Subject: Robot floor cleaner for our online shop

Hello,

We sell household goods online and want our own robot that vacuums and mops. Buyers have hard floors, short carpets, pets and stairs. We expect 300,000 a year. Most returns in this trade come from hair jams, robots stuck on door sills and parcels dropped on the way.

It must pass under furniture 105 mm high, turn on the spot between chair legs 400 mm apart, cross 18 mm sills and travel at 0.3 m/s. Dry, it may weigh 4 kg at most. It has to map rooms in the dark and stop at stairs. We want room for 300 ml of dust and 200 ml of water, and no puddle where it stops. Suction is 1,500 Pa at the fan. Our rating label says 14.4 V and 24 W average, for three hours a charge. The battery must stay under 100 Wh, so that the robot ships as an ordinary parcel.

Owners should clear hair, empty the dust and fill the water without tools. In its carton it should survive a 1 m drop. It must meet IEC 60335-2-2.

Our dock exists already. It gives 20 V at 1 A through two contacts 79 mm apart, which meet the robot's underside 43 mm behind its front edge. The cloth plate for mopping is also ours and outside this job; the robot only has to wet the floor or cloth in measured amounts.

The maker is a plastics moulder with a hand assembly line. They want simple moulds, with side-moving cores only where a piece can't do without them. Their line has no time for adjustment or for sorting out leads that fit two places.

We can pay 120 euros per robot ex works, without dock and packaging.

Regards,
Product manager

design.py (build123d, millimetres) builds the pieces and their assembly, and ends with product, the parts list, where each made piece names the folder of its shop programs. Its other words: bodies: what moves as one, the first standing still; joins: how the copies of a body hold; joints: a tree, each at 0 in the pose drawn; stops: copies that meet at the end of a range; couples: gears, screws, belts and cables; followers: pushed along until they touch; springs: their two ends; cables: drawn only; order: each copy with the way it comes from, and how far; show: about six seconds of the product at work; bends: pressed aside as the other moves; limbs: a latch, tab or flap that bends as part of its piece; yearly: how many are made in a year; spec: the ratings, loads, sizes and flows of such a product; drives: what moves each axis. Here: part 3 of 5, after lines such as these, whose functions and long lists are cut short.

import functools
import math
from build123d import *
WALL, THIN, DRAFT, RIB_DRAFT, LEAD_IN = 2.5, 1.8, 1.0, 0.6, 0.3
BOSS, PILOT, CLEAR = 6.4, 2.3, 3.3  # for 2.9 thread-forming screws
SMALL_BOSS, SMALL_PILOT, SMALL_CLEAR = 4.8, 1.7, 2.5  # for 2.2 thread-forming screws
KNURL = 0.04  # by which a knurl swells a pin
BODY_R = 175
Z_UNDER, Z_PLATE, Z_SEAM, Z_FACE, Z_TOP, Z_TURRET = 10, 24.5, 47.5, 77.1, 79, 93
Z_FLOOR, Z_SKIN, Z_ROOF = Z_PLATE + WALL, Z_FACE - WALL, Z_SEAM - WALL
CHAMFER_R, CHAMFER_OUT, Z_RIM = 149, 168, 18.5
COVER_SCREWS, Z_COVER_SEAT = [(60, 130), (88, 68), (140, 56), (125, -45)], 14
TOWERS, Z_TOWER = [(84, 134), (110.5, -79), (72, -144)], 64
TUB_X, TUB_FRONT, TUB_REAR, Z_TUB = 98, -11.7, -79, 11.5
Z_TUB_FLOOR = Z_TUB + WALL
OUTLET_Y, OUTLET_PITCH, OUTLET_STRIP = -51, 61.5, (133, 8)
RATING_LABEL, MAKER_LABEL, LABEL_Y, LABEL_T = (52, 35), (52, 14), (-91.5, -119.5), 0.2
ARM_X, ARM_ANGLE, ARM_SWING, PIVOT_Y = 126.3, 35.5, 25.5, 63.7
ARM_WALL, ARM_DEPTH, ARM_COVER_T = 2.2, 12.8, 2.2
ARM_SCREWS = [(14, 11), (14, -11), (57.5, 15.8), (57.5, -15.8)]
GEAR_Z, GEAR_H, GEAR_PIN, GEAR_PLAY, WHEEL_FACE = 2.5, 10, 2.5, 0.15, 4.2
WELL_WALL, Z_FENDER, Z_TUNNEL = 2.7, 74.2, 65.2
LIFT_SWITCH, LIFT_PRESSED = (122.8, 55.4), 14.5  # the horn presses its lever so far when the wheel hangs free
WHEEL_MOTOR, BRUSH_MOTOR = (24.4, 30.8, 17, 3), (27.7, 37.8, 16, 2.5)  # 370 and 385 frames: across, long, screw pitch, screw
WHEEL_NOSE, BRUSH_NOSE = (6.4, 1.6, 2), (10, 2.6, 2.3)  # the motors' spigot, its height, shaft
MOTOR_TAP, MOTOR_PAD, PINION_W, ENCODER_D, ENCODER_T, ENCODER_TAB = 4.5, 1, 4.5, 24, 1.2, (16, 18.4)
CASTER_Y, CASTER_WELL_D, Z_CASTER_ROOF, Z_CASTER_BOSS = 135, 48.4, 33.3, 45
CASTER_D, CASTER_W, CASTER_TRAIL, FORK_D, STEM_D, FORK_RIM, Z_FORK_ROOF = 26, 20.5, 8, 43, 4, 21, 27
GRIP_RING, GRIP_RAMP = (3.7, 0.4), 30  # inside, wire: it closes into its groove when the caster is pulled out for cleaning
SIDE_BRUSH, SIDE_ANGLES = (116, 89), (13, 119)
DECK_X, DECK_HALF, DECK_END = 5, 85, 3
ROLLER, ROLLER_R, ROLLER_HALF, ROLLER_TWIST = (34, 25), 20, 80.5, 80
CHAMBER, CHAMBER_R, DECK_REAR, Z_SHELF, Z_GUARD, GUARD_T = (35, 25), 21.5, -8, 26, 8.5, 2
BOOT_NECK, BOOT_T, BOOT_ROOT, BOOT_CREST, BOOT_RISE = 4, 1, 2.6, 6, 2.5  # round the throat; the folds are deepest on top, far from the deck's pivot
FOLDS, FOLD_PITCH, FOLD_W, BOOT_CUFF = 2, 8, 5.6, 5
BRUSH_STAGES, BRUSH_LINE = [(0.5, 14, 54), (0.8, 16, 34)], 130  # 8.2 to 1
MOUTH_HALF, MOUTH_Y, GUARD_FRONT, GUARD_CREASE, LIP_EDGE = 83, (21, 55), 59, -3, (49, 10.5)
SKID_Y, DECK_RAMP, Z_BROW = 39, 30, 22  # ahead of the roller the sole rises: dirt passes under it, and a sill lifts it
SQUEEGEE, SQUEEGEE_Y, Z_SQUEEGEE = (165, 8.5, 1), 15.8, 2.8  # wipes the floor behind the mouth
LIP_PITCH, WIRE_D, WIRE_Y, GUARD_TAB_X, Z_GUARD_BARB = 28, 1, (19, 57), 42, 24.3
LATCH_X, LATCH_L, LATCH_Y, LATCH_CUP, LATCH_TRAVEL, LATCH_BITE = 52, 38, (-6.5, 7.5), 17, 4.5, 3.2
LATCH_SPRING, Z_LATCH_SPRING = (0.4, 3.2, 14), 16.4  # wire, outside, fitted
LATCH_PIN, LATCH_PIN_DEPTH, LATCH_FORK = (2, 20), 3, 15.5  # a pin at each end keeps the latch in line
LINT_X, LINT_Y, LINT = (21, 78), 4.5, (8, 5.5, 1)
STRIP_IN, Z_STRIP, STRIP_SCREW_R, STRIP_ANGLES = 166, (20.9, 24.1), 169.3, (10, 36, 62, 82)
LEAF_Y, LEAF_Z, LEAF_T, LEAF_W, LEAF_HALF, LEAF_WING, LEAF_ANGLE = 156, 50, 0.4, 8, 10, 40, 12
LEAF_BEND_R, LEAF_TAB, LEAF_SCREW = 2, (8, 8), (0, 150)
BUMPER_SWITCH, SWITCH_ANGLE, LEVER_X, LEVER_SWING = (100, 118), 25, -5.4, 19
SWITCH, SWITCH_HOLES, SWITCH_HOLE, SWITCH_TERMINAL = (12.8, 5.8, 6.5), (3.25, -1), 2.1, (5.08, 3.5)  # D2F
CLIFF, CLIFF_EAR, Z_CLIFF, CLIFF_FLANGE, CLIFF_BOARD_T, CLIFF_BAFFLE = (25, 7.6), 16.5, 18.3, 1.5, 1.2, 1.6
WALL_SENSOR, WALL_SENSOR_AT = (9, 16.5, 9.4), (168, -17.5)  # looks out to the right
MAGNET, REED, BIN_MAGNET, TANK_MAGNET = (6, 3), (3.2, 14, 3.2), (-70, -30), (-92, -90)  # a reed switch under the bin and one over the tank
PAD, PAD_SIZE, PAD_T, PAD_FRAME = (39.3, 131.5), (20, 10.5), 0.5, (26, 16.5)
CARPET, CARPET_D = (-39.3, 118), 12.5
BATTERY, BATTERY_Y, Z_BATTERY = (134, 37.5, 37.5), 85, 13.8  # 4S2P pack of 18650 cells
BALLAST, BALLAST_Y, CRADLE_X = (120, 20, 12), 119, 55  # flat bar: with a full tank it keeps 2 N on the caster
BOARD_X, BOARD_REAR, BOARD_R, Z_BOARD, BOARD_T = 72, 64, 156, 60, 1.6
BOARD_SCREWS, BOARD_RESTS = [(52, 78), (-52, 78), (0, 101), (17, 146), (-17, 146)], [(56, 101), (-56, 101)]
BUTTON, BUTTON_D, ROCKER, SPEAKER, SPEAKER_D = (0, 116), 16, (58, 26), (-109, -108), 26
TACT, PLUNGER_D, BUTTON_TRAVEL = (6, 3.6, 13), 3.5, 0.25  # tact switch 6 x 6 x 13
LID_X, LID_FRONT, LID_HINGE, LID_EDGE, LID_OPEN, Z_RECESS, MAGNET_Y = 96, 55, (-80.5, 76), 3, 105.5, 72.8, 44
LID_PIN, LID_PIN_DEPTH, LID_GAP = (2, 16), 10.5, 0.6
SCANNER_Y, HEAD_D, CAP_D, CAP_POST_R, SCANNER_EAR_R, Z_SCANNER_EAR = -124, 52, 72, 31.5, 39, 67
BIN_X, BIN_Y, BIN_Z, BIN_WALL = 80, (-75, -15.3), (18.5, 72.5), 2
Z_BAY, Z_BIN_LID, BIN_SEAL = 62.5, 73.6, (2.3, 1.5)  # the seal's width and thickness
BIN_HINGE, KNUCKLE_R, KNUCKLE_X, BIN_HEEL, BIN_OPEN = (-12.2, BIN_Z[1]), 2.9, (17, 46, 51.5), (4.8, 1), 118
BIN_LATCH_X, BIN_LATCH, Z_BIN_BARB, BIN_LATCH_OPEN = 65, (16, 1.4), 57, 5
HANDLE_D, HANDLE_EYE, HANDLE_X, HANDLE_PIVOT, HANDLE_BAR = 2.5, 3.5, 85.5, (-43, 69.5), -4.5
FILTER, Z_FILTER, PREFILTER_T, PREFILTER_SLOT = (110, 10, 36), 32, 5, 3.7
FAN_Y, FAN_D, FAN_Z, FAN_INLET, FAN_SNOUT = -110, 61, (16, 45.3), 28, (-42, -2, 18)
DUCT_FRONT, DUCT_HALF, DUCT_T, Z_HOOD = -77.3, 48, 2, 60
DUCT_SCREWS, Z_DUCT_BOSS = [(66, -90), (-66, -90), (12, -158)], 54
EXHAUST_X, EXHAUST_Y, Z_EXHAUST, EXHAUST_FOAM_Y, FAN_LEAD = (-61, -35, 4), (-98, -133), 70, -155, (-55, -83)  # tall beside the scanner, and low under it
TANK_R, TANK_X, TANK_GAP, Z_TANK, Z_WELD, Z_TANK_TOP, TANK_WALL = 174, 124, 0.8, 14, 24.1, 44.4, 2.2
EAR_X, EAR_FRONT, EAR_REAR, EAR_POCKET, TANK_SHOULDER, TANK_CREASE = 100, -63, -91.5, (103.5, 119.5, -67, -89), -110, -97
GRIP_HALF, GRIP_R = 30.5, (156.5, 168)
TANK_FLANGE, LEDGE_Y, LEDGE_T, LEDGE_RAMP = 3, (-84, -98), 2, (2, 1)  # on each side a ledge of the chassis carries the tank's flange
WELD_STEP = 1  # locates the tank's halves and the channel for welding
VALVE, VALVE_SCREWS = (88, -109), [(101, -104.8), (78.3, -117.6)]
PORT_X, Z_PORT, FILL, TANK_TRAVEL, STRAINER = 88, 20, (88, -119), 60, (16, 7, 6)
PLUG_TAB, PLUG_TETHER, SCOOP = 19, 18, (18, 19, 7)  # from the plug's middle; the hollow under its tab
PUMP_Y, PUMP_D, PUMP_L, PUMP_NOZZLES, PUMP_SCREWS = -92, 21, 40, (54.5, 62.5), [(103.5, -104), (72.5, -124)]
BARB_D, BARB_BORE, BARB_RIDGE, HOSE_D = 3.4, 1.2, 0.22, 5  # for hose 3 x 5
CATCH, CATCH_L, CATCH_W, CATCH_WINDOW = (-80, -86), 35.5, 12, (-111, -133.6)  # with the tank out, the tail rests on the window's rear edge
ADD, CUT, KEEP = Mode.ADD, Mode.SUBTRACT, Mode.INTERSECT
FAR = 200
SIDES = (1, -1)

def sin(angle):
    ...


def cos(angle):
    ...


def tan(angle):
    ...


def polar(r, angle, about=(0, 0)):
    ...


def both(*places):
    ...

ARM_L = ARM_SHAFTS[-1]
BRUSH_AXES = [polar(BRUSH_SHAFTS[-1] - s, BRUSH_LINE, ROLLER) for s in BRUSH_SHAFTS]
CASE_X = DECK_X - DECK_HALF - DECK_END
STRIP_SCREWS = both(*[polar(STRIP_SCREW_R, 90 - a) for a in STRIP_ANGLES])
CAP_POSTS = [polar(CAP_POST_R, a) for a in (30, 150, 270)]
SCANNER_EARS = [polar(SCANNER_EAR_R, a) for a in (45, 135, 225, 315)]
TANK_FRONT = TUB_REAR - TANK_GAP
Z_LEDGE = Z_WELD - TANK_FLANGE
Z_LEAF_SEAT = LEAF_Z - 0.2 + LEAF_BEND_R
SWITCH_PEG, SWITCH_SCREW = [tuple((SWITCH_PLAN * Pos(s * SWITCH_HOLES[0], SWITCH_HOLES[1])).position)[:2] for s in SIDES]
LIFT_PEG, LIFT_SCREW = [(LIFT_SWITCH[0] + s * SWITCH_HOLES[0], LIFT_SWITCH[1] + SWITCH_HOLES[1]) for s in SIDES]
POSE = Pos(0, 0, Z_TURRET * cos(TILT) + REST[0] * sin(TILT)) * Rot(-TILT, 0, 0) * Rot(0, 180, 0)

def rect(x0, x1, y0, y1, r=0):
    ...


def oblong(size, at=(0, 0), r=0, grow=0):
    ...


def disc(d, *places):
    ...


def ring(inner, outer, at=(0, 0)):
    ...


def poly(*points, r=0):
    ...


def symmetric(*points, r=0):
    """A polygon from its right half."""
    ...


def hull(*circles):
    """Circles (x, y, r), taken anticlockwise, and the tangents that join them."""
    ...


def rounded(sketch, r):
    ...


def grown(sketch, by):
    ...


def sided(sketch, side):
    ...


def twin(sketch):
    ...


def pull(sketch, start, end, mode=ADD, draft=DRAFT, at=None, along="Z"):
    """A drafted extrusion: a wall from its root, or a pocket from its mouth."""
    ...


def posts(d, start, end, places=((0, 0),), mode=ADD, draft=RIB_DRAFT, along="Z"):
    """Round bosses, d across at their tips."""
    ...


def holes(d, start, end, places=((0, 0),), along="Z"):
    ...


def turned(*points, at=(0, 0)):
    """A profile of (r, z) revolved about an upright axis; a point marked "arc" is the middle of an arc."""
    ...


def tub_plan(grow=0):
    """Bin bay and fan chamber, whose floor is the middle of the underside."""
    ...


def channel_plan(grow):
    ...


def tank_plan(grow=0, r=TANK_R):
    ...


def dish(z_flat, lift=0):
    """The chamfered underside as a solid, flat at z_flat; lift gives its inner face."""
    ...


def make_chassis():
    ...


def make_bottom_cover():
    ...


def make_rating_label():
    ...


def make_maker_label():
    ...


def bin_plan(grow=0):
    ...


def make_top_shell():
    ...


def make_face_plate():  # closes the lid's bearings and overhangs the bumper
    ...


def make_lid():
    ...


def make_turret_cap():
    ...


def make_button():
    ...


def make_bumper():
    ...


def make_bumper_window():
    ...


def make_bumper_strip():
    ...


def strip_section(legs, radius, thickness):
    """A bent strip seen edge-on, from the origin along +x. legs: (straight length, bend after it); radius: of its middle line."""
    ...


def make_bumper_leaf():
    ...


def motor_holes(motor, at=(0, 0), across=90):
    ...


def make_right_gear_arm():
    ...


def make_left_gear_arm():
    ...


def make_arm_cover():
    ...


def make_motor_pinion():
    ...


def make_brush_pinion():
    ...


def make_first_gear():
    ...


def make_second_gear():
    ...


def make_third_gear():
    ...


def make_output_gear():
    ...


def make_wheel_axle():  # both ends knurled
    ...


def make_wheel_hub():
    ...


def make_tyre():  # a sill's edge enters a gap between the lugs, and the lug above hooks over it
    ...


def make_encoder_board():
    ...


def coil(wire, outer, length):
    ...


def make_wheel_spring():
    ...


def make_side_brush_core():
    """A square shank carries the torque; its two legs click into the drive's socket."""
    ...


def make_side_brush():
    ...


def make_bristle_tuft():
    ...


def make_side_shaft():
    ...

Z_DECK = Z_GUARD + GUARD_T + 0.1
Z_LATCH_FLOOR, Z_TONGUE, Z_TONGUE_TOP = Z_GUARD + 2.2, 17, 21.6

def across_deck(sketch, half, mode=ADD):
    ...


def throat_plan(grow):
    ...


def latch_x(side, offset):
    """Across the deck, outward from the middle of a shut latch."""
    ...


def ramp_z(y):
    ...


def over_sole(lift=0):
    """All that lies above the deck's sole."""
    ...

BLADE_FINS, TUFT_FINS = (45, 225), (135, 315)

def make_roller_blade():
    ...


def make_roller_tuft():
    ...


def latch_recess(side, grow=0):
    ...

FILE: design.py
def make_guard():
    half, top, rear, (mouth_rear, mouth_front) = DECK_HALF - 0.5, Z_GUARD + GUARD_T, DECK_REAR - 0.4, MOUTH_Y
    back, groove, z_pin = CHAMBER[0] + CHAMBER_R, Z_SQUEEGEE + SQUEEGEE[1], Z_LATCH_SPRING - LATCH_PIN[0] / 2 - 0.1
    plate = poly((mouth_rear, Z_GUARD), (GUARD_CREASE, Z_GUARD), (rear, Z_DECK + 2.2), (rear, Z_DECK + 4.1), (GUARD_CREASE + 1.2, top), (SQUEEGEE_Y - 1.1, top), (SQUEEGEE_Y - 1, groove + 1.2), (SQUEEGEE_Y + 2, groove + 1.2), (mouth_rear, Z_GUARD + 0.8))
    bar = poly((mouth_front, ramp_z(mouth_front)), (GUARD_FRONT, ramp_z(GUARD_FRONT)), (GUARD_FRONT, Z_BROW), (mouth_front, Z_BROW))
    rail = (over_sole() - over_sole(2 * GUARD_T)) & rect(SQUEEGEE_Y, mouth_front + 1, 0, Z_BROW)
    hook = poly((mouth_front + 0.15, Z_BROW), (back - 0.1, Z_BROW), (back - 0.1, Z_GUARD_BARB), (back + 1.1, Z_GUARD_BARB), (back + 1.1, Z_GUARD_BARB + 1), (back - 0.1, Z_GUARD_BARB + 1.6), (mouth_front + 0.25, Z_GUARD_BARB + 1.6))
    with BuildPart() as p:
        across_deck(plate + bar, half)
        for side in SIDES:
            pull(rail, DECK_X + side * (MOUTH_HALF - 0.1), DECK_X + side * half, draft=0, along="X")
            pull(latch_recess(side, 1.6) & rect(-FAR, FAR, DECK_REAR + 4.2, FAR), top - 1, Z_LATCH_FLOOR + THIN, draft=0)
        pull(rect(DECK_X - half, DECK_X + half, -FAR, FAR), Z_GUARD, Z_PLATE, KEEP, RIB_DRAFT)
        pull(rect(DECK_X - MOUTH_HALF, DECK_X + MOUTH_HALF, mouth_rear, mouth_front), Z_PLATE, Z_GUARD, CUT, RIB_DRAFT, Z_GUARD)
        for side in SIDES:
            pull(latch_recess(side), Z_GUARD, Z_LATCH_FLOOR, CUT, 0)
            pull(latch_recess(side) & rect(-FAR, FAR, -FAR, DECK_REAR + 4.2), Z_GUARD, Z_PLATE, CUT, 0)
            pull(rect(latch_x(side, -LATCH_CUP / 2 - LATCH_TRAVEL), latch_x(side, LATCH_CUP / 2), -FAR, LATCH_Y[1] - 1.3), Z_GUARD, Z_PLATE, CUT, 0)
            # a fork for each of the latch's pins; the inner one is the spring's seat
            seat, fork = latch_x(side, -LATCH_CUP / 2 - LATCH_SPRING[2]), latch_x(side, LATCH_FORK)
            pull(rect(seat - side * THIN, seat + side * 2.5, -3.7, 3.7) - rect(seat, seat + side * 4, -1.8, 1.8) + rect(fork, fork + side * THIN, -3.7, 3.7), Z_LATCH_FLOOR + THIN, Z_LATCH_SPRING + 2.5, draft=RIB_DRAFT)
            pull(Sketch([oblong((5, LATCH_PIN[0] + 0.2), (x, 0)).face() for x in (seat, fork)]), Z_LATCH_SPRING + 2.5, z_pin, CUT, RIB_DRAFT, z_pin)
            with BuildPart():
                across_deck(hook, half)
                pull(oblong((8, FAR), (DECK_X + side * GUARD_TAB_X, 0)), Z_BROW, Z_SHELF + 1, KEEP)
            holes(WIRE_D + 0.1, Z_GUARD, Z_BROW, [(DECK_X + side * LIP_PITCH, y) for y in WIRE_Y])
            pull(Sketch([oblong(LINT[:2], (DECK_X + side * x, LINT_Y), 1.2, 0.1).face() for x in LINT_X]), Z_GUARD, Z_GUARD + 0.6, CUT, 0)
        across_deck(rect(SQUEEGEE_Y - 0.02, SQUEEGEE_Y + SQUEEGEE[2] + 0.02, 0, groove), SQUEEGEE[0] / 2 + 0.2, CUT)
        holes(2.2, Z_GUARD, ramp_z(GUARD_FRONT) + 0.1, [(DECK_X + k * 2 * LIP_PITCH, WIRE_Y[1]) for k in (-1, 0, 1)])
    return p.part


def lip_section():
    root, (y, z) = MOUTH_Y[1], LIP_EDGE
    return poly((root + 0.14, Z_BROW), (root - 0.6, Z_BROW), (root - 0.7, ramp_z(root) + 0.4), (y - 0.4, z + 0.4), (y + 0.2, z), (root + 0.1, ramp_z(root)))


def make_guard_lip():  # trails inward, so that crumbs pass under it and aren't flung out again
    slits = [rect(-0.7, 0.7, 0, ramp_z(MOUTH_Y[1]) + 0.8) if k % 2 else rect(-0.5, 0.5, 0, ramp_z(MOUTH_Y[1]) - 0.8) for k in range(5)]
    with BuildPart() as p:
        across_deck(lip_section(), MOUTH_HALF - 0.3)
        pull(Sketch([(Pos(DECK_X + (k - 2) * LIP_PITCH, 0) * slit).face() for k, slit in enumerate(slits)]), 0, FAR, CUT, 0, along="Y")
    return p.part


def make_squeegee():
    return sheet(oblong(SQUEEGEE[:2], (0, SQUEEGEE[1] / 2), 0.6), SQUEEGEE[2])


WIRE_BEND, WIRE_DROP = 1, 0.9
WIRE_KNEE = (SKID_Y + WIRE_DROP * tan(DECK_RAMP / 2), Z_GUARD - WIRE_DROP)
WIRE_PATH = [(WIRE_Y[0], Z_GUARD + GUARD_T), (WIRE_Y[0], WIRE_KNEE[1]), WIRE_KNEE, (WIRE_Y[1], ramp_z(WIRE_Y[1]) - WIRE_DROP / cos(DECK_RAMP)), (WIRE_Y[1], Z_BROW - 0.2)]


def make_guard_wire():  # a runner under the mouth, which keeps cords and fringes out
    with BuildPart() as p:
        with BuildLine(Plane.YZ) as path:
            FilletPolyline(*WIRE_PATH, radius=WIRE_BEND)
        with BuildSketch(Plane((0, *WIRE_PATH[0]))):
            Circle(WIRE_D / 2)
        sweep(path=path.wire())
    return p.part


def make_lint_pad():
    with BuildPart() as p:
        pull(oblong(LINT[:2], r=1.1), 0, LINT[2], draft=0)
    return p.part


def latch(side):
    half, (rear, front) = LATCH_CUP / 2, LATCH_Y
    wing = Z_LATCH_FLOOR + THIN + 0.15
    with BuildPart() as p:
        for end in LATCH_Y:
            pull(rect(-LATCH_L / 2, LATCH_L / 2, Z_GUARD + 0.2, Z_LATCH_FLOOR - 0.15), 0, end, draft=RIB_DRAFT, along="Y")
        pull(rect(-LATCH_L / 2 - 0.2, LATCH_L / 2 + 0.2, rear, front, 3), 0, Z_PLATE, KEEP, 0)
        for cup_end, wing_end in ((DECK_REAR + 2.3, -3.4), (front - 1.5, front - 1.5)):
            pull(rect(-half, half, Z_GUARD + 1, Z_TONGUE + 2), 0, cup_end, draft=RIB_DRAFT, along="Y")
            pull(rect(-half - 6.5, half + 6.5, wing, wing + 1.5), 0, wing_end, draft=RIB_DRAFT, along="Y")
        # the tongue's chamfer draws the latch back as the guard is pressed shut
        tongue = sided(poly((0.3 - half, Z_TONGUE), (half + LATCH_BITE, Z_TONGUE), (half + LATCH_BITE, Z_TONGUE + 0.6), (half - 0.3, Z_TONGUE_TOP), (half - 2.3, Z_TONGUE_TOP), (half - 2.3, Z_TONGUE + 1.9), (0.3 - half, Z_TONGUE + 1.9)), side)
        pull(tongue, -3.4, DECK_REAR - 1, draft=RIB_DRAFT, along="Y")
        pull(sided(rect(half - 2.3, half - 0.3, Z_TONGUE + 1, Z_TONGUE_TOP), side), 0, -3.4, draft=RIB_DRAFT, at=-3.4, along="Y")
        pull(hull((0, Z_TONGUE - half + 1.7, half - 1.7), (0, 0, half - 1.5)), rear - 1, front - 3.2, CUT, DRAFT, along="Y")
        for end in SIDES:
            holes(LATCH_PIN[0] - 0.02, end * (half + 1), end * (half - LATCH_PIN_DEPTH), [(0, Z_LATCH_SPRING)], "X")
    return p.part


def make_right_latch():
    return latch(1)


def make_left_latch():
    return latch(-1)


def make_latch_spring():
    return coil(*LATCH_SPRING)


BELLOWS_REAR = TUB_FRONT + 1.3
BELLOWS_FRONT = BELLOWS_REAR + FOLDS * FOLD_PITCH


def bellows(wall):
    """The inside of the folds, or with their wall the outside."""
    pull(throat_plan(BOOT_ROOT + wall), BELLOWS_REAR, BELLOWS_FRONT - BOOT_T, draft=0, along="Y")
    for k in range(FOLDS):
        front = BELLOWS_FRONT - k * FOLD_PITCH
        pull(Pos(0, BOOT_RISE) * throat_plan(BOOT_CREST + wall), front - FOLD_W + BOOT_T - wall, front - BOOT_T + wall, draft=0, along="Y")


def boot_bore(beyond=1):
    with BuildPart() as p:
        pull(throat_plan(0), TUB_FRONT, BIN_Y[1] - 0.5 - beyond, draft=0, along="Y")
        pull(throat_plan(THIN - 0.45), TUB_FRONT - WALL, BELLOWS_FRONT + BOOT_CUFF + beyond, draft=0, along="Y")
        bellows(0)
    return p.part


def make_throat_boot():  # a bellows that lets the deck float: its neck sits in the bay's wall, and its cuff grips the spout
    with BuildPart() as p:
        pull(throat_plan(7), TUB_FRONT - WALL - 0.1, BIN_Y[1] - 0.5, draft=0, along="Y")
        pull(throat_plan(BOOT_NECK), TUB_FRONT - WALL - 0.1, TUB_FRONT + 0.1, draft=0, along="Y")
        pull(throat_plan(5.5), TUB_FRONT + 0.1, BELLOWS_REAR, draft=0, along="Y")
        bellows(BOOT_T)
        pull(throat_plan(THIN + 1.1), BELLOWS_FRONT, BELLOWS_FRONT + BOOT_CUFF, draft=0, along="Y")
        add(boot_bore(), mode=CUT)
    return p.part


# ---------------------------------------------------------------- air
FILTER_Y, FILTER_GASKET_T = BIN_Y[0] + BIN_WALL + 2.3, 3
FLAP, FLAP_OPEN, Z_FLAP = (66, 22, 0.6), 50, 29.5
FLAP_Y = BIN_Y[1] - BIN_WALL - (BIN_Z[1] - Z_FLAP) * tan(RIB_DRAFT)
Z_DUCT = Z_SEAM + DUCT_T


def bin_window(inward):
    """The rear wall's outlet (inward 1) or the front wall's inlet."""
    return rect(-DUCT_HALF, DUCT_HALF, Z_DUCT, Z_HOOD - DUCT_T, 2) if inward > 0 else throat_plan(0)


def bin_latches(width, low, high):
    return twin(rect(BIN_LATCH_X - width / 2, BIN_LATCH_X + width / 2, low, high))


def make_bin():
    low, high = BIN_Z
    frame, front, x = FILTER_Y + FILTER[1] + 0.05, FILTER_Y + FILTER[1] + PREFILTER_SLOT, FILTER[0] / 2 + 0.3
    with BuildPart() as p:
        pull(bin_plan(), high, low, draft=RIB_DRAFT)
        chamfer(p.faces().sort_by(Axis.Z)[0].edges(), 1.5)  # leads it past the seals
        pull(bin_plan(-BIN_WALL), high, low + BIN_WALL, CUT, RIB_DRAFT)
        # the channel's first step holds the filter on its gasket, and the second pinches the prefilter
        channel = poly((x, BIN_Y[0] + 1.3), (x + 1.6, BIN_Y[0] + 1.3), (x + 1.6, frame + 1.6), (x - 0.4, frame + 1.6), (x - 0.4, front + 1.6), (x - 6, front + 1.6), (x - 6, front), (x - 2, front), (x - 2, frame), (x, frame))
        pull(twin(channel), low + 1.5, Z_FILTER + FILTER[2] - 8, draft=RIB_DRAFT, at=Z_FILTER)
        pull(twin(rect(30, 31.6, BIN_Y[0] + 1, front)), low + 1.5, Z_FILTER, draft=RIB_DRAFT)
        for y, inward in zip(BIN_Y, SIDES):
            pull(bin_window(inward), y - inward, y + inward * 3, CUT, 0, along="Y")
        for side in SIDES:  # the hinge's lugs, the latches' barbs and the handle's bearings
            pull(disc(2 * KNUCKLE_R, BIN_HINGE) + rect(BIN_Y[1] - 1, BIN_HINGE[0], high - KNUCKLE_R, high), side * (KNUCKLE_X[1] + 0.2), side * KNUCKLE_X[2], draft=0, along="X")
            holes(LID_PIN[0] + 0.2, side * KNUCKLE_X[1], side * KNUCKLE_X[2], [BIN_HINGE], "X")
            barb = Pos(BIN_Y[0], Z_BIN_BARB) * poly((0.6, 0), (-1.1, 0), (-1.1, 0.6), (0.6, 3.2))
            pull(barb, side * (BIN_LATCH_X - 4.5), side * (BIN_LATCH_X + 4.5), draft=0, along="X")
            pull(sided(rect(BIN_X - 1, HANDLE_X - 3, HANDLE_PIVOT[0] - 4, HANDLE_PIVOT[0] + 4), side), high, HANDLE_PIVOT[1] - 4, draft=RIB_DRAFT)
            holes(HANDLE_EYE, side * HANDLE_X, side * (BIN_X - 0.8), [HANDLE_PIVOT], "X")
        posts(MAGNET[0] + 3.6, low + 1, low + MAGNET[1] + 1.5, [BIN_MAGNET])
        holes(MAGNET[0] + 0.1, low, low + MAGNET[1], [BIN_MAGNET])
    return p.part


def bin_latch_section():
    """A loop that hangs from the lid; its end flares out for a fingertip."""
    inner, outer, top = BIN_Y[0] - 0.3, BIN_Y[0] - 0.3 - BIN_LATCH[1], Z_BIN_LID + THIN
    return poly((inner + 2, top), (outer + 0.2, top), (outer, Z_BIN_BARB - 1.6), (outer - 2.4, Z_BIN_BARB - 4.2), (outer - 1.4, Z_BIN_BARB - 5), (inner, Z_BIN_BARB - 2.2), (inner + 0.2, Z_BIN_LID), (inner + 2, Z_BIN_LID))


def make_bin_lid():
    z, (y, axis), (heel, half) = Z_BIN_LID, BIN_HINGE, BIN_HEEL
    knuckle = disc(2 * KNUCKLE_R, BIN_HINGE) + rect(y - KNUCKLE_R, y, axis, z + THIN) + rect(BIN_Y[1] - 1, y, z, z + THIN) + rect(y, y + heel, axis - half, axis + half)
    with BuildPart() as p:
        pull(bin_plan(), z, z + THIN, draft=0)
        pull(bin_plan(-BIN_SEAL[0] - 0.1) - bin_plan(-BIN_SEAL[0] - 1.6), z, z - 4.2, draft=RIB_DRAFT)
        pull(twin(rect(30, 31.4, FILTER_Y + 1, FILTER_Y + FILTER[1] + PREFILTER_T)), z, Z_FILTER + FILTER[2] + 0.3, draft=RIB_DRAFT)
        for side in SIDES:  # a heel on each knuckle stops the open lid
            pull(knuckle, side * KNUCKLE_X[0], side * KNUCKLE_X[1], draft=0, along="X")
            holes(LID_PIN[0] - 0.02, side * (KNUCKLE_X[2] - LID_PIN[1]), side * KNUCKLE_X[1], [BIN_HINGE], "X")
        with BuildPart():
            pull(bin_latch_section(), -FAR, FAR, draft=0, along="X")
            pull(bin_latches(BIN_LATCH[0], -FAR, 0), Z_BIN_BARB - 6, Z_TOP, KEEP, RIB_DRAFT)
            pull(bin_latches(10, Z_BIN_BARB - 0.05, Z_BIN_BARB + 3.6), -FAR, 0, CUT, 0, along="Y")
    return p.part


def make_bin_seal():
    return sheet(bin_plan() - bin_plan(-BIN_SEAL[0]), BIN_SEAL[1])


HANDLE_HALF = [(BIN_X - 0.5, *HANDLE_PIVOT), (HANDLE_X, *HANDLE_PIVOT), (HANDLE_X, HANDLE_BAR, Z_RECESS + HANDLE_D / 2 + 0.05)]
HANDLE_PATH = HANDLE_HALF + [(-x, y, z) for x, y, z in HANDLE_HALF[::-1]]


def make_bin_handle():  # a bail, sprung into the bin's body
    with BuildPart() as p:
        with BuildLine() as path:
            FilletPolyline(*HANDLE_PATH, radius=HANDLE_D)
        with BuildSketch(Plane(HANDLE_PATH[0], z_dir=(1, 0, 0))):
            Circle(HANDLE_D / 2)
        sweep(path=path.wire())
    return p.part


def make_filter():
    w, depth, h = FILTER
    pleats = 44
    zigzag = [(-w / 2 + 1.5 + (w - 3) * k / (2 * pleats), 0.6 + (depth - 2) * (k % 2)) for k in range(2 * pleats + 1)]
    with BuildPart() as p:
        pull(rect(-w / 2, w / 2, 0, h) - rect(2 - w / 2, w / 2 - 2, 2, h - 2), 0, depth, draft=0, along="Y")
        pull(poly(*zigzag, *[(x, y + 0.9) for x, y in zigzag[::-1]]), 1, h - 1, draft=0)
    return p.part


def sheet(sketch, thickness):
    with BuildPart() as p:
        pull(sketch, 0, thickness, draft=0)
    return p.part


def make_prefilter():
    return sheet(oblong((FILTER[0] - 4, FILTER[2]), r=1), PREFILTER_T)


def make_filter_gasket():
    outline = (FILTER[0], FILTER[2])
    return sheet(oblong(outline, r=1) - oblong(outline, r=1, grow=-4), FILTER_GASKET_T)


def make_bin_flap():  # hangs over the inlet, and the suction bends it open
    return sheet(oblong(FLAP[:2], (0, FLAP[1] / 2), 2), FLAP[2])


def make_duct_gasket():  # a thin lip, which the bin slides past easily and the suction presses on it
    mouth = lambda grow: oblong((2 * DUCT_HALF, Z_HOOD - DUCT_T - Z_DUCT), r=1 + grow, grow=grow)
    with BuildPart() as p:
        pull(mouth(DUCT_T), 0, 1, draft=0)
        pull(mouth(1.2), 1, 2.8, draft=-45)
        pull(mouth(0), 0, 1, CUT, 0)
        pull(mouth(0), 1, 2.8, CUT, -45)
    return p.part


def make_fan_cushion():
    return sheet(ring(FAN_INLET / 2 + 1, FAN_INLET / 2 + 10), 3)


def make_battery_cushion():
    return sheet(oblong((110, 28), r=3), 2)


def make_exhaust_foam():
    (left, step, right), low, tall = EXHAUST_X, Z_HOOD - DUCT_T - Z_DUCT, Z_EXHAUST - DUCT_T - Z_DUCT
    return sheet(poly((left, 0), (right, 0), (right, low), (step, low), (step, tall), (left, tall), r=0.6), 3)


def duct_plan():
    return rect(-71, 71, -FAR, DUCT_FRONT) & symmetric((71, 0), (71, -97), (64, -104), (64, -157), (30, -166.5), (0, -166.6))


def intake_plan(grow):
    return hull((0, FAN_Y, FAN_INLET / 2 + 3 + grow), (DUCT_HALF - 3, DUCT_FRONT - 5, 3 + grow), (DUCT_HALF - 3, DUCT_FRONT + 9, 3 + grow), (3 - DUCT_HALF, DUCT_FRONT + 9, 3 + grow), (3 - DUCT_HALF, DUCT_FRONT - 5, 3 + grow))


def exhaust_plan(grow, tall=False):
    (left, step, right), (front, under) = EXHAUST_X, EXHAUST_Y
    if tall:
        return grown(poly((left, -FAR), (step, -FAR), (step, front - 14), (step - 13, front), (left, front)), grow)
    return grown(poly((left, -FAR), (right, -FAR), (right, under), (step, under), (step, front - 14), (step - 13, front), (left, front)), grow)


def fan_lead_slot():
    """Open to the front edge, so that the lead goes in with its plug on."""
    return hull((*FAN_LEAD, 2), (FAN_LEAD[0], DUCT_FRONT + 3, 2))

def make_duct_base():
    with BuildPart() as p:
        pull(duct_plan(), Z_SEAM, Z_DUCT, draft=0)
        holes(FAN_INLET, Z_SEAM, Z_DUCT, [(0, FAN_Y)])
        holes(BOSS + 0.5, Z_SEAM, Z_DUCT, DUCT_SCREWS)
        pull(fan_lead_slot(), Z_SEAM, Z_DUCT, CUT, 0)
        pull(exhaust_plan(-0.4) & tub_plan(-WALL), Z_SEAM, Z_DUCT, CUT, 0)
    return p.part


def make_duct_hood():
    ears = [(x, y + SCANNER_Y) for x, y in SCANNER_EARS]
    with BuildPart() as p:
        pull(duct_plan(), Z_DUCT, Z_DUCT + THIN, draft=0)
        pull(intake_plan(DUCT_T) + exhaust_plan(DUCT_T), Z_DUCT, Z_HOOD)
        pull(exhaust_plan(DUCT_T, True), Z_DUCT, Z_EXHAUST)
        posts(BOSS + 3.4, Z_DUCT, Z_DUCT_BOSS + 2, DUCT_SCREWS)
        posts(SMALL_BOSS, Z_DUCT, Z_SCANNER_EAR, ears)
        pull(duct_plan() + rect(-80, 80, -100, DUCT_FRONT), Z_DUCT, Z_TOP, KEEP, RIB_DRAFT)
        pull(intake_plan(0) + exhaust_plan(0), Z_DUCT, Z_HOOD - DUCT_T, CUT)
        pull(exhaust_plan(0, True), Z_DUCT, Z_EXHAUST - DUCT_T, CUT)
        posts(BOSS + 0.3, Z_DUCT, Z_DUCT_BOSS, DUCT_SCREWS, CUT)
        holes(CLEAR, Z_DUCT, Z_HOOD, DUCT_SCREWS)
        holes(SMALL_PILOT, Z_SCANNER_EAR, Z_HOOD + 1, ears)
        pull(fan_lead_slot(), Z_DUCT, Z_DUCT + THIN, CUT, 0)
    return p.part


def make_fan_housing():
    (low, high), (reach, back, front) = FAN_Z, FAN_SNOUT
    with BuildPart() as p:
        pull(disc(FAN_D), low, high, draft=0)
        pull(rect(reach, 0, back, front), high - 16, high, draft=0)
        pull(disc(FAN_D - 3) + rect(reach - 1, 0, back + 1.5, front - 1.5), high - 14.5, high - 1.5, CUT, 0)
        holes(FAN_INLET, high, high - 2)
        holes(3.1, low + 2, high)
    return p.part


def make_fan_impeller():
    low, high = FAN_Z
    with BuildPart() as p:
        posts(3, low + 2.1, high - 6, draft=0)
        posts(48, high - 14, high - 12.8, draft=0)
        pull(Sketch([(Rot(0, 0, 40 * k) * poly((10, 0), (17, 4), (21, 11), (20, 11), (16.3, 4.7), (10, 1))).face() for k in range(9)]), high - 12.8, high - 3, draft=0)
    return p.part


# ---------------------------------------------------------------- water
def tank_bottom(lift):
    """The underside of the tank: chamfered like the cover, with a ramp that leads it in and a finger hollow."""
    with BuildPart() as p:
        add(dish(Z_TANK, lift))
        add(turned((CHAMFER_OUT + 3 - lift / 2, Z_RIM + lift), (BODY_R + 3, Z_RIM + lift), (BODY_R + 3, Z_RIM + lift + 5)), mode=CUT)
        pull(poly((TANK_CREASE, Z_TANK + lift), (EAR_FRONT + 1, Z_TANK + lift + 1.4), (EAR_FRONT + 1, 0), (TANK_CREASE, 0)), -FAR, FAR, CUT, 0, along="X")
        pull(ring(GRIP_R[0] - lift, GRIP_R[1] + lift) & rect(-GRIP_HALF - lift, GRIP_HALF + lift, -FAR, 0), Z_UNDER, Z_RIM + 2.4 + lift, CUT, 6, Z_RIM)
    return p.part


def valve_plan(grow):
    (a, b), r = VALVE_SCREWS, 5.4 + grow
    return hull((*a, r), (VALVE[0] - 1, VALVE[1] + 2, 7.6 + grow), (*b, r))


Z_VALVE_SEAT = Z_TANK + 2


def make_tank_tray():
    x0, x1, y0, y1 = EAR_POCKET
    pocket = rect(x0, x1, y1 + 8, y0) + disc(x1 - x0, ((x0 + x1) / 2, y1 + 8))
    with BuildPart() as room:
        add(tank_bottom(TANK_WALL))
        pull(tank_plan(-TANK_WALL), Z_WELD + 1, Z_UNDER, KEEP, at=Z_WELD)
        pull(valve_plan(THIN), Z_UNDER, Z_VALVE_SEAT + 3, CUT, 0)
        posts(SMALL_BOSS + 0.4, Z_UNDER, Z_WELD - 1, VALVE_SCREWS, CUT)
    with BuildPart() as p:
        pull(tank_plan() + twin(rect(EAR_X, TANK_X, EAR_REAR - 1, EAR_FRONT)), Z_WELD, Z_UNDER)
        add(tank_bottom(0), mode=KEEP)
        pull(twin(poly((TANK_X - 1, EAR_FRONT - 2), (TANK_X + TANK_FLANGE, EAR_FRONT - 7), (TANK_X + TANK_FLANGE, TANK_SHOULDER - 2), (TANK_X - 1, TANK_SHOULDER - 2))), Z_WELD, Z_LEDGE, draft=0)
        add(room.part, mode=CUT)
        pull(tank_plan(-WELD_STEP), Z_WELD, Z_WELD - WELD_STEP - 0.1, CUT, 0)
        pull(twin(pocket), Z_UNDER, Z_WELD, CUT, at=Z_WELD)
        corner = hull((-10, -5, 1), (-10, -9.3, 1.4), (-6, -9.4, 1.1))  # cores the ear beside its pocket
        pull(twin(Pos((x0 + x1) / 2 - 0.2, y1 + 8) * twin(corner)), Z_WELD, Z_TANK + 3, CUT)
        pull(Sketch([oblong((1, 5), (k * 2, -sum(GRIP_R) / 2)).face() for k in (-1, 0, 1)]), Z_RIM + 2.5, Z_RIM + 1.6, draft=0)  # grip ribs
        pull(valve_plan(0.15), Z_UNDER, Z_VALVE_SEAT, CUT, 0)
        holes(10.2, Z_VALVE_SEAT, Z_VALVE_SEAT + 1.6, [VALVE])
        holes(4, Z_VALVE_SEAT, Z_WELD, [VALVE])
        holes(SMALL_PILOT, Z_VALVE_SEAT, Z_WELD - 2.2, VALVE_SCREWS)
        holes(5, TANK_FRONT + 1, TANK_FRONT - 3, [(PORT_X, Z_PORT)], "Y")
    return p.part


def plug_plan(grow):
    """The plug's head, with its pull tab ahead and its tether behind."""
    return disc(20 + 2 * grow) + hull((0, 0, 6 + grow), (0, PLUG_TAB - 6, 6 + grow)) + hull((0, 0, 2 + grow), (0, -PLUG_TETHER, 2 + grow)) + disc(7 + 2 * grow, (0, -PLUG_TETHER))


def make_tank_top():
    x, notch, top = CATCH[0], CATCH[1] - CATCH_L, Z_TANK_TOP
    scoop = lambda grow: oblong(SCOOP[:2], (FILL[0], FILL[1] + PLUG_TAB + 3.5), 4 + grow, grow)
    with BuildPart() as room:
        pull(tank_plan(-TANK_WALL), Z_WELD, top - TANK_WALL)
        pull(Pos(*FILL) * plug_plan(1 + THIN), top, top - 2 - THIN, CUT, 0)
        pull(scoop(THIN), top, top - SCOOP[2] - THIN, CUT)
        pull(oblong((CATCH_W + 4, 11), (x, notch - 1), 1), top, top - 1.2 - THIN, CUT, 0)
        posts(MAGNET[0] + 3.6, top, top - MAGNET[1] - THIN, [TANK_MAGNET], CUT)
    with BuildPart() as p:
        pull(tank_plan(), Z_WELD, top)
        add(room.part, mode=CUT)
        pull(tank_plan(-WELD_STEP - 0.1) - tank_plan(-TANK_WALL), Z_WELD, Z_WELD - WELD_STEP, draft=0)
        pull(Pos(*FILL) * plug_plan(1), top, top - 2, CUT, 0)
        pull(scoop(0), top, top - SCOOP[2], CUT)
        holes(14, top, Z_WELD, [FILL])
        holes(3, top, Z_WELD, [(FILL[0], FILL[1] - PLUG_TETHER)])
        holes(MAGNET[0] + 0.1, top, top - MAGNET[1], [TANK_MAGNET])
        # a ramp on the front edge lifts the catch, which then drops into its notch
        ramp = poly((TANK_FRONT - 4.4, top), (TANK_FRONT, top - 1.6), (TANK_FRONT, top))
        pull(ramp + poly((notch - 4.5, top), (notch - 1.3, top - 1.3), (notch + 0.7, top - 1.3), (notch + 2, top)), x - CATCH_W / 2 - 1, x + CATCH_W / 2 + 1, CUT, 0, along="X")
    return p.part


def make_valve_plate():
    with BuildPart() as p:
        pull(valve_plan(0), Z_VALVE_SEAT, Z_TANK - 0.6, draft=0)
        pull(ring(4.2, 6, VALVE), Z_TANK - 0.6, Z_TANK + 0.2, CUT, 0)
        holes(5, Z_TANK - 0.6, Z_TANK + 0.9, VALVE_SCREWS)
        holes(SMALL_CLEAR, Z_UNDER, Z_VALVE_SEAT, VALVE_SCREWS)
        holes(1.2, Z_UNDER, Z_VALVE_SEAT, [VALVE])
    return p.part


def make_vent_valve():  # lets air into the tank as the pump draws; its slit isn't drawn
    return sheet(disc(10), 2)


def make_fill_plug():
    with BuildPart() as p:
        pull(plug_plan(0), 0, THIN, draft=0)
        add(turned((7.35, 0), (7.35, -3), (6.4, -4.5), (5, -4.5), (5, 0)))
        add(turned((0, 0), (1.65, 0), (1.65, -1.9), (2, -2.3), (1, -4.5), (0, -4.5), at=(0, -PLUG_TETHER)))
    return p.part


def make_strainer():  # keeps lint and scale from the pump and the jets
    return sheet(oblong(STRAINER[:2], r=1), STRAINER[2])


def make_outlet_valve():  # shuts when the tank is out; drawn as the inlet's nozzle holds it open
    with BuildPart() as p:
        add(turned((1.9, -0.6), (3.7, -0.6), (3.7, 0), (2.62, 0), (2.62, TANK_WALL + 0.15), (2.85, TANK_WALL + 0.15), (2.3, 3.3), (1.3, 3.3), (1.5, TANK_WALL), (1.5, 0.3)))
    return p.part


def barb(start, end, ridge=BARB_RIDGE):
    """Profile of a hose nipple from its root to its tip."""
    r, way = BARB_D / 2, math.copysign(1, end - start)
    return [(r, start), (r - 0.05, end - way * 3), (r - 0.05 + ridge, end - way * 2.7), (BARB_BORE / 2 + 0.9, end)]


def make_water_inlet():
    with BuildPart() as p:
        add(turned((BARB_BORE / 2, -7.5), *barb(0, -7.5, 0)[::-1], (4.2, 0), (4.2, 2), *barb(2, 8), (BARB_BORE / 2, 8)))
    return p.part


def make_water_channel():
    top = Z_TUB_FLOOR + 3.8
    with BuildPart() as p:
        pull(channel_plan(0), Z_TUB_FLOOR, top)
        add(turned((0, top), *barb(top, top + 7), (0, top + 7), at=(PORT_X, OUTLET_Y)))
        pull(channel_plan(-THIN), Z_TUB_FLOOR, top - 1.6, CUT)
        holes(BARB_BORE, Z_TUB_FLOOR, top + 7, [(PORT_X, OUTLET_Y)])
    return p.part


def hose(*points):
    with BuildPart() as p:
        with BuildLine(Plane.YZ) as path:
            FilletPolyline(*points, radius=7)
        with BuildSketch(Plane(path.wire() @ 0, z_dir=path.wire() % 0)):
            Circle(HOSE_D / 2)
            Circle(BARB_D / 2 - 0.1, mode=CUT)
        sweep(path=path.wire())
    return p.part


def make_suction_hose():
    return hose((TUB_REAR + WALL + 2.5, Z_PORT), (OUTLET_Y - 9, Z_PORT), (OUTLET_Y - 9, PUMP_NOZZLES[0]), (PUMP_Y + 0.5, PUMP_NOZZLES[0]))


def make_delivery_hose():
    return hose((OUTLET_Y, Z_TUB_FLOOR + 4.3), (OUTLET_Y, PUMP_NOZZLES[1]), (PUMP_Y + 0.5, PUMP_NOZZLES[1]))


def make_pump():
    z = sum(PUMP_NOZZLES) / 2
    with BuildPart() as p:
        pull(oblong((PUMP_D, PUMP_D), (PORT_X, z), 4), PUMP_Y, PUMP_Y - 16, draft=0, along="Y")
        posts(PUMP_D - 1, PUMP_Y - 16, PUMP_Y - PUMP_L, [(PORT_X, z)], draft=0, along="Y")
        posts(BARB_D, PUMP_Y, PUMP_Y + 7, [(PORT_X, h) for h in PUMP_NOZZLES], draft=0, along="Y")
        for x, y in PUMP_SCREWS:
            pull(hull((x, y, 3.6), (PORT_X, y, 3.6)), Z_DUCT_BOSS, Z_DUCT_BOSS + 2, draft=0)
        holes(CLEAR, Z_DUCT_BOSS, Z_DUCT_BOSS + 2, PUMP_SCREWS)
        holes(BARB_BORE, PUMP_Y + 7, PUMP_Y - 4, [(PORT_X, h) for h in PUMP_NOZZLES], "Y")
        pull(disc(12, (PORT_X, z)), PUMP_Y - 2, PUMP_Y - 5, CUT, 0, along="Y")
    return p.part


CATCH_LEGS, CATCH_HOLE = [(9.5, -16), (26, -34), (2.5, 75), (16, 0)], 4


def make_tank_catch():
    with BuildPart() as p:
        pull(strip_section(CATCH_LEGS, LEAF_BEND_R + LEAF_T / 2, LEAF_T), -CATCH_W / 2, CATCH_W / 2, draft=0, along="Y")
        holes(CLEAR, -1, 1, [(CATCH_HOLE, 0)])
    return p.part


# ---------------------------------------------------------------- electrics
PAD_BEND_R, PAD_TAB = 0.5, (4, 4)  # a tab's width, and the length that is folded over


def pad_face():
    half = PAD_SIZE[0] / 2
    face = oblong(PAD_SIZE, r=1.5) - disc(23, (0, CARPET[1] - PAD[1]))
    return face - twin(rect(half - PAD_T - PAD_BEND_R, half + 1, 1 - PAD_TAB[0] / 2 - 0.8, 1 + PAD_TAB[0] / 2 + 0.8))


def charging_pad(folded):
    """The tabs pass through the frame's floor and are then folded over it."""
    r, half = PAD_BEND_R + PAD_T / 2, PAD_TAB[0] / 2
    rise = THIN + 0.05 - 2 * PAD_BEND_R
    legs = [(1, 90), (rise, 90), (PAD_TAB[1], 0)] if folded else [(1, 90), (rise + math.pi / 2 * r + PAD_TAB[1], 0)]
    with BuildPart() as p:
        pull(pad_face(), -PAD_T, 0, draft=0)
        pull(twin(Pos(PAD_SIZE[0] / 2 - PAD_T - PAD_BEND_R - 1, -PAD_T / 2) * strip_section(legs, r, PAD_T)), 1 - half, 1 + half, draft=0, along="Y")
    return p.part


def make_charging_pad():
    return charging_pad(True)


def cliff_top_plan():
    return rect(-CLIFF[0] / 2 - 1, CLIFF_EAR + 3.2, -CLIFF[1] / 2 - 0.9, CLIFF[1] / 2 + 0.9, 2)


def make_cliff_window():
    """Two cups on one flange; their wedge-shaped panes turn the lamp and the receiver towards each other."""
    top, inner, outer = Z_FLOOR + CLIFF_FLANGE, CLIFF_BAFFLE / 2 + 0.15, CLIFF[0] / 2
    with BuildPart() as p:
        pull(oblong(CLIFF, r=1.5) - oblong((2 * inner, FAR)), Z_FLOOR, Z_CLIFF)
        pull(cliff_top_plan() - oblong((2 * inner, CLIFF[1] - 1.2)), Z_FLOOR, top, draft=0)
        with BuildPart(mode=CUT):
            pull(twin(rect(inner + 1.1, outer - 1.2, 1.2 - CLIFF[1] / 2, CLIFF[1] / 2 - 1.2, 0.6)), top, Z_CLIFF)
            pull(symmetric((0, Z_CLIFF + 2.6), (outer, Z_CLIFF + 0.9), (outer, 0), (0, 0)), -outer, outer, CUT, 0, along="Y")
        holes(SMALL_CLEAR, Z_FLOOR, top, [(CLIFF_EAR, 0)])
    return p.part


def make_cliff_board():
    return sheet(cliff_top_plan() - disc(SMALL_CLEAR, (CLIFF_EAR, 0)), CLIFF_BOARD_T)


def board_plan():
    return rounded(rect(-BOARD_X, BOARD_X, BOARD_REAR, FAR) & disc(2 * BOARD_R), 3)


def make_main_board():
    return sheet(board_plan() - disc(SMALL_CLEAR, *BOARD_SCREWS), BOARD_T)


def make_battery():
    with BuildPart() as p:
        pull(oblong(BATTERY[1:], (0, BATTERY[2] / 2), 9), -BATTERY[0] / 2, BATTERY[0] / 2, draft=0, along="X")
        chamfer(p.edges().filter_by(Axis.X, reverse=True), 1)
    return p.part


def make_ballast_plate():
    return sheet(oblong(BALLAST[:2], (0, BALLAST_Y)), BALLAST[2])


def make_scanner_base():
    motor = polar(44, -8)
    with BuildPart() as p:
        pull(disc(HEAD_D + 12), Z_HOOD + 1.5, Z_SKIN - 2.6, draft=0)
        pull(hull((0, 0, 22), (*motor, 13)), Z_SCANNER_EAR, Z_SKIN - 2.6, draft=0)
        posts(WHEEL_MOTOR[0], Z_SCANNER_EAR, Z_SCANNER_EAR - 12.5, [motor], draft=0)
        for ear in SCANNER_EARS:
            pull(hull((*ear, 3.4), (0, 0, 5)), Z_SCANNER_EAR, Z_SCANNER_EAR + 2, draft=0)
        holes(SMALL_CLEAR, Z_SCANNER_EAR, Z_SCANNER_EAR + 2, SCANNER_EARS)
        holes(30.2, Z_SKIN, Z_HOOD + 4)
    return p.part


def make_scanner_head():
    with BuildPart() as p:
        posts(30, Z_HOOD + 4.1, Z_SKIN - 2, draft=0)
        posts(HEAD_D, Z_SKIN - 2, Z_TURRET - 3.4, draft=0)
        fillet(p.edges().sort_by(Axis.Z)[-1], 2)
        holes(6.5, HEAD_D / 2, 14, both((11, Z_TOP + 5)), "Y")
    return p.part


def motor_can(motor, nose):
    """The face is on z = 0 and the can behind it."""
    with BuildPart() as p:
        posts(motor[0], 0, -motor[1], draft=0)
        posts(nose[0], 0, nose[1], draft=0)
        holes(nose[2] + 0.06, nose[1], -motor[1])
        holes(motor[3], 0, -MOTOR_TAP, motor_holes(motor))
    return p.part


def motor_shaft(nose, back):
    with BuildPart() as p:
        posts(nose[2], GEAR_Z + PINION_W + 0.2, -back, draft=0)
        posts(nose[2] + 0.02, GEAR_Z, GEAR_Z + PINION_W, draft=0)  # knurled for the pinion
    return p.part


def make_wheel_motor():
    return motor_can(WHEEL_MOTOR, WHEEL_NOSE)


def make_wheel_rotor():
    return motor_shaft(WHEEL_NOSE, WHEEL_MOTOR[1] + 5.4)


def make_brush_motor():
    return motor_can(BRUSH_MOTOR, BRUSH_NOSE)


def make_brush_rotor():
    return motor_shaft(BRUSH_NOSE, MOTOR_PAD + BRUSH_MOTOR[1] + 0.5)


def make_encoder_magnet():
    return sheet(ring(WHEEL_NOSE[2] / 2 - 0.02, 5.5), 2.4)


def make_microswitch():
    """Its lever is on the +z side."""
    with BuildPart() as p:
        pull(oblong(SWITCH[:2]), -SWITCH[2] / 2, SWITCH[2] / 2, draft=0)
        pull(oblong((1.4, 0.9), (LEVER_X, 2.35)) + oblong((1.4, 0.9), (LEVER_X, -2.35)), SWITCH[2] / 2, SWITCH[2] / 2 + 0.8, draft=0)
        pull(Sketch([oblong((0.9, 0.4), (k * SWITCH_TERMINAL[0], 0)).face() for k in (-1, 0, 1)]), -SWITCH[2] / 2, -SWITCH[2] / 2 - SWITCH_TERMINAL[1], draft=0)
        holes(SWITCH_HOLE, -SWITCH[1], SWITCH[1], both(SWITCH_HOLES), "Y")
    return p.part


def make_switch_lever():
    z = SWITCH[2] / 2
    with BuildPart() as p:
        pull(poly((LEVER_X, z + 0.2), (5, z + 3.9), (4.9, z + 4.2), (LEVER_X - 0.1, z + 0.5)), -1.8, 1.8, draft=0, along="Y")
    return p.part


def make_start_switch():
    return sheet(oblong((TACT[0],) * 2) - disc(PLUNGER_D + 0.1), TACT[1])


def make_start_plunger():
    with BuildPart() as p:
        posts(PLUNGER_D, 1, TACT[2], draft=0)
    return p.part


def make_rocker_switch():
    with BuildPart() as p:
        pull(oblong((19, 12.7)), 0, -11, draft=0)
        pull(oblong((21, 15)), 0, 2, draft=0)
        pull(poly((-8.3, 2), (8.3, 2), (8.3, 5.1), (-8.3, 3.1)), -5, 5, draft=0, along="Y")
        pull(twin(rect(3.1, 3.9, -2.4, 2.4)), -11, -17.1, draft=0)
    return p.part


def make_carpet_sensor():
    with BuildPart() as p:
        add(turned((0, -10), (CARPET_D / 2 - 0.3, -10), (CARPET_D / 2 - 0.05, -WALL), (CARPET_D / 2 - 0.05, 0), (7.2, 0), (7.2, 1.5), (0, 1.5)))
    return p.part


def make_wall_sensor():
    with BuildPart() as p:
        pull(oblong(WALL_SENSOR[:2]), 0, WALL_SENSOR[2], draft=0)
        holes(5, WALL_SENSOR[0] / 2, WALL_SENSOR[0] / 2 - 2, both((4, WALL_SENSOR[2] / 2)), "X")
    return p.part


def make_reed_switch():
    return sheet(oblong(REED[:2], r=0.5), REED[2])


def make_speaker():
    r = SPEAKER_D / 2
    with BuildPart() as p:
        add(turned((0, 0), (r, 0), (r, 6), (r - 2, 6), (4, 4), (0, 5)))
    return p.part


# ---------------------------------------------------------------- standard parts
def pan_screw(d, length, head_d, head_h, point):
    with BuildPart() as p:
        add(turned((0, -length), (0.3 if point > 1 else d / 2 - point, -length), (d / 2, point - length), (d / 2, 0), (head_d / 2, 0), (head_d / 2, head_h * 0.55), (head_d * 0.33, head_h), (0, head_h)))
        pull(oblong((head_d * 0.55, d / 4)) + oblong((d / 4, head_d * 0.55)), head_h, head_h * 0.4, CUT, 0)
    return p.part


@functools.cache
def make_screw(d, length):
    return pan_screw(d, length, *{2: (3.8, 1.66, 1.6), 2.2: (4.2, 1.83, 1.76), 2.9: (5.5, 2.41, 2.32), 2.5: (5, 2.1, 0.3), 3: (5.6, 2.4, 0.36)}[d])


@functools.cache
def make_pin(d, length, knurl=0):
    """knurl: how far the raised knurl reaches from the end that is pressed in."""
    with BuildPart() as p:
        posts(d, 0, length, draft=0)
        chamfer(p.edges().filter_by(GeomType.CIRCLE), d / 10)
        if knurl:
            posts(d + KNURL, LEAD_IN, knurl, draft=0)
    return p.part


@functools.cache
def make_ring(bore, outside, width):
    return sheet(ring(bore / 2, outside / 2) if bore else disc(outside), width)


def make_bearing_outer():
    """683, with its balls and shields."""
    with BuildPart() as p:
        pull(ring(2.85, 3.5), 0, 3, draft=0)
        pull(ring(2.2, 2.85), 0.3, 2.7, draft=0)
    return p.part


def make_grip_ring():
    bore, wire = GRIP_RING
    with BuildPart() as p:
        with BuildSketch(Plane.XZ):
            add(disc(wire, ((bore + wire) / 2, wire / 2)))
        revolve(axis=Axis.Z, revolution_arc=295)
    return p.part


# ---------------------------------------------------------------- places
def frame(origin, x, z):
    return POSE * Location(Plane(origin, x_dir=x, z_dir=z))


def place(x=0, y=0, z=0):
    return POSE * Pos(x, y, z)


def at(x, y, z):
    return [round(v, 3) for v in place(x, y, z).position]


def way(x, y, z):
    return [round(v, 5) for v in place(x, y, z).position - POSE.position]


def screws(places, z, d, length, from_below=False, on=POSE):
    return [on * Pos(x, y, z) * Rot(180 * from_below, 0, 0) * make_screw(d, length) for x, y in places]


FLIP, TO_FRONT, TO_REAR = Rot(180, 0, 0), Rot(-90, 0, 0), Rot(90, 0, 0)
ARMS = [frame((s * ARM_X, PIVOT_Y, Z_SEAM), (0, -cos(ARM_ANGLE), -sin(ARM_ANGLE)), (s, 0, 0)) for s in SIDES]
AXLES = [arm * Pos(ARM_L, 0) for arm in ARMS]
BRUSH_GEARS = [frame((CASE_X, *axis), (0, -cos(BRUSH_LINE), -sin(BRUSH_LINE)), (-1, 0, 0)) for axis in BRUSH_AXES]
ROLLER_TURN = 20
SPINDLE = frame((DECK_X, *ROLLER), (0, sin(ROLLER_TURN), -cos(ROLLER_TURN)), (-1, 0, 0))
ROLLER_CORE = SPINDLE * Rot(0, 0, ROLLER_TWIST / 2 - BLADE_FINS[0])
IDLE_END = SPINDLE * FLIP * Pos(0, 0, ROLLER_HALF)
SIDE_HUBS = [place(s * SIDE_BRUSH[0], SIDE_BRUSH[1]) for s in SIDES]
SIDE_TURNED = [hub * Rot(0, 0, a) for hub, a in zip(SIDE_HUBS, SIDE_ANGLES)]
SWITCHES = [frame((s * BUMPER_SWITCH[0], BUMPER_SWITCH[1], Z_FLOOR + SWITCH[1] / 2), (s * cos(SWITCH_ANGLE), -sin(SWITCH_ANGLE), 0), (s * sin(SWITCH_ANGLE), cos(SWITCH_ANGLE), 0)) for s in SIDES]
SWITCHES += [frame((s * LIFT_SWITCH[0], LIFT_SWITCH[1], Z_TUNNEL + SWITCH[1] / 2), (s, 0, 0), (0, 1, 0)) for s in SIDES]
LEVER_ROOT, LEVERS_PRESSED = Pos(LEVER_X, 0, SWITCH[2] / 2 + 0.35), (0, 0, LIFT_PRESSED, LIFT_PRESSED)
SCANNER, CASTER = place(0, SCANNER_Y), place(0, CASTER_Y)
CASTER_AXLE = place(0, CASTER_Y - CASTER_TRAIL, CASTER_D / 2) * Rot(0, 90, 0)
Z_CLIFF_TOP = Z_FLOOR + CLIFF_FLANGE + CLIFF_BOARD_T
Z_MOUTH = (Z_DUCT + Z_HOOD - DUCT_T) / 2

if __name__ == "__main__":
    wheel_pinion, rotor, motor, cover = make_motor_pinion(), make_wheel_rotor(), make_wheel_motor(), make_arm_cover()
    gears = make_first_gear(), make_second_gear(), make_third_gear(), make_output_gear()
    axle, hub, tyre, wheel_spring = make_wheel_axle(), make_wheel_hub(), make_tyre(), make_wheel_spring()
    core, side_brush, tuft, side_shaft = make_side_brush_core(), make_side_brush(), make_bristle_tuft(), make_side_shaft()
    blade, roller_tuft, wire, lint, latch_spring = make_roller_blade(), make_roller_tuft(), make_guard_wire(), make_lint_pad(), make_latch_spring()
    pad, cliff_window, cliff_board, switch, lever = make_charging_pad(), make_cliff_window(), make_cliff_board(), make_microswitch(), make_switch_lever()
    encoder, magnet, fan_cushion, battery_cushion = make_encoder_board(), make_encoder_magnet(), make_fan_cushion(), make_battery_cushion()
    assembly = Compound(children=[
        POSE * make_chassis(),  # Chassis-1
        POSE * make_bottom_cover(),  # Bottom cover-1
        *screws(both(*COVER_SCREWS), Z_COVER_SEAT, 2.9, 9.5, True),  # Cover screw
        place(0, LABEL_Y[0], Z_TUB - LABEL_T) * make_rating_label(),  # Rating label-1
        place(0, LABEL_Y[1], Z_TUB - LABEL_T) * make_maker_label(),  # Maker label-1
        POSE * make_top_shell(),  # Top shell-1
        POSE * make_face_plate(),  # Face plate-1
        *screws(both(*TOWERS), Z_TOWER - 2, 2.9, 9.5, True),  # Shell screw
        POSE * make_lid(),  # Lid-1
        *[place(s * (LID_X - LID_PIN_DEPTH), *LID_HINGE) * Rot(0, s * 90, 0) * make_pin(*LID_PIN, 6) for s in SIDES],  # Lid pin
        *[place(0, MAGNET_Y, z) * make_ring(0, *MAGNET) for z in (Z_RECESS, Z_RECESS - MAGNET[1])],  # Lid magnet
        SCANNER * make_turret_cap(),  # Turret cap-1
        *screws(CAP_POSTS, Z_SKIN, 2.9, 9.5, True, SCANNER),  # Turret screw
        place(*BUTTON) * make_button(),  # Button-1
        place(*BUTTON, Z_BOARD + BOARD_T) * make_start_switch(),  # Start switch-1
        place(*BUTTON, Z_BOARD + BOARD_T) * make_start_plunger(),  # Start plunger-1
        place(*ROCKER, Z_RECESS - 3.2) * make_rocker_switch(),  # Power switch-1
        POSE * make_bumper(),  # Bumper-1
        POSE * make_bumper_window(),  # Bumper window-1
        POSE * make_bumper_strip(),  # Bumper strip-1
        *screws(STRIP_SCREWS, Z_STRIP[0] + 1.9, 2.2, 6.5, True),  # Strip screw
        place(0, LEAF_Y, LEAF_Z) * make_bumper_leaf(),  # Bumper leaf-1
        *screws([LEAF_SCREW], Z_LEAF_SEAT + LEAF_T, 2.9, 6.5),  # Leaf screw
        *[spot * switch for spot in SWITCHES],  # Microswitch
        *[spot * LEVER_ROOT * Rot(0, pressed, 0) * LEVER_ROOT.inverse() * lever for spot, pressed in zip(SWITCHES, LEVERS_PRESSED)],  # Switch lever
        *screws(both(SWITCH_SCREW), Z_FLOOR + SWITCH[1], 2, 12),  # Switch screw
        *screws(both(LIFT_SCREW), Z_TUNNEL + SWITCH[1], 2, 10),  # Lift switch screw
        ARMS[0] * make_right_gear_arm(),  # Right gear arm-1
        ARMS[1] * make_left_gear_arm(),  # Left gear arm-1
        *[arm * cover for arm in ARMS],  # Arm cover
        *[screw for arm in ARMS for screw in screws(ARM_SCREWS, ARM_DEPTH + ARM_COVER_T, 2.2, 9.5, on=arm)],  # Arm screw
        *[arm * motor for arm in ARMS],  # Wheel motor
        *[arm * rotor for arm in ARMS],  # Wheel rotor
        *[screw for arm in ARMS for screw in screws(motor_holes(WHEEL_MOTOR), ARM_WALL, WHEEL_MOTOR[3], 6, on=arm)],  # Motor screw
        *screws(motor_holes(BRUSH_MOTOR), THIN, BRUSH_MOTOR[3], 6, on=BRUSH_GEARS[0]),  # Brush motor screw
        *[arm * Pos(0, 0, -WHEEL_MOTOR[1]) * FLIP * encoder for arm in ARMS],  # Encoder board
        *[arm * Pos(0, 0, -WHEEL_MOTOR[1] - 5.4) * magnet for arm in ARMS],  # Encoder magnet
        *[arm * Pos(0, 0, GEAR_Z) * wheel_pinion for arm in ARMS],  # Motor pinion
        BRUSH_GEARS[0] * Pos(0, 0, GEAR_Z) * make_brush_pinion(),  # Brush pinion-1
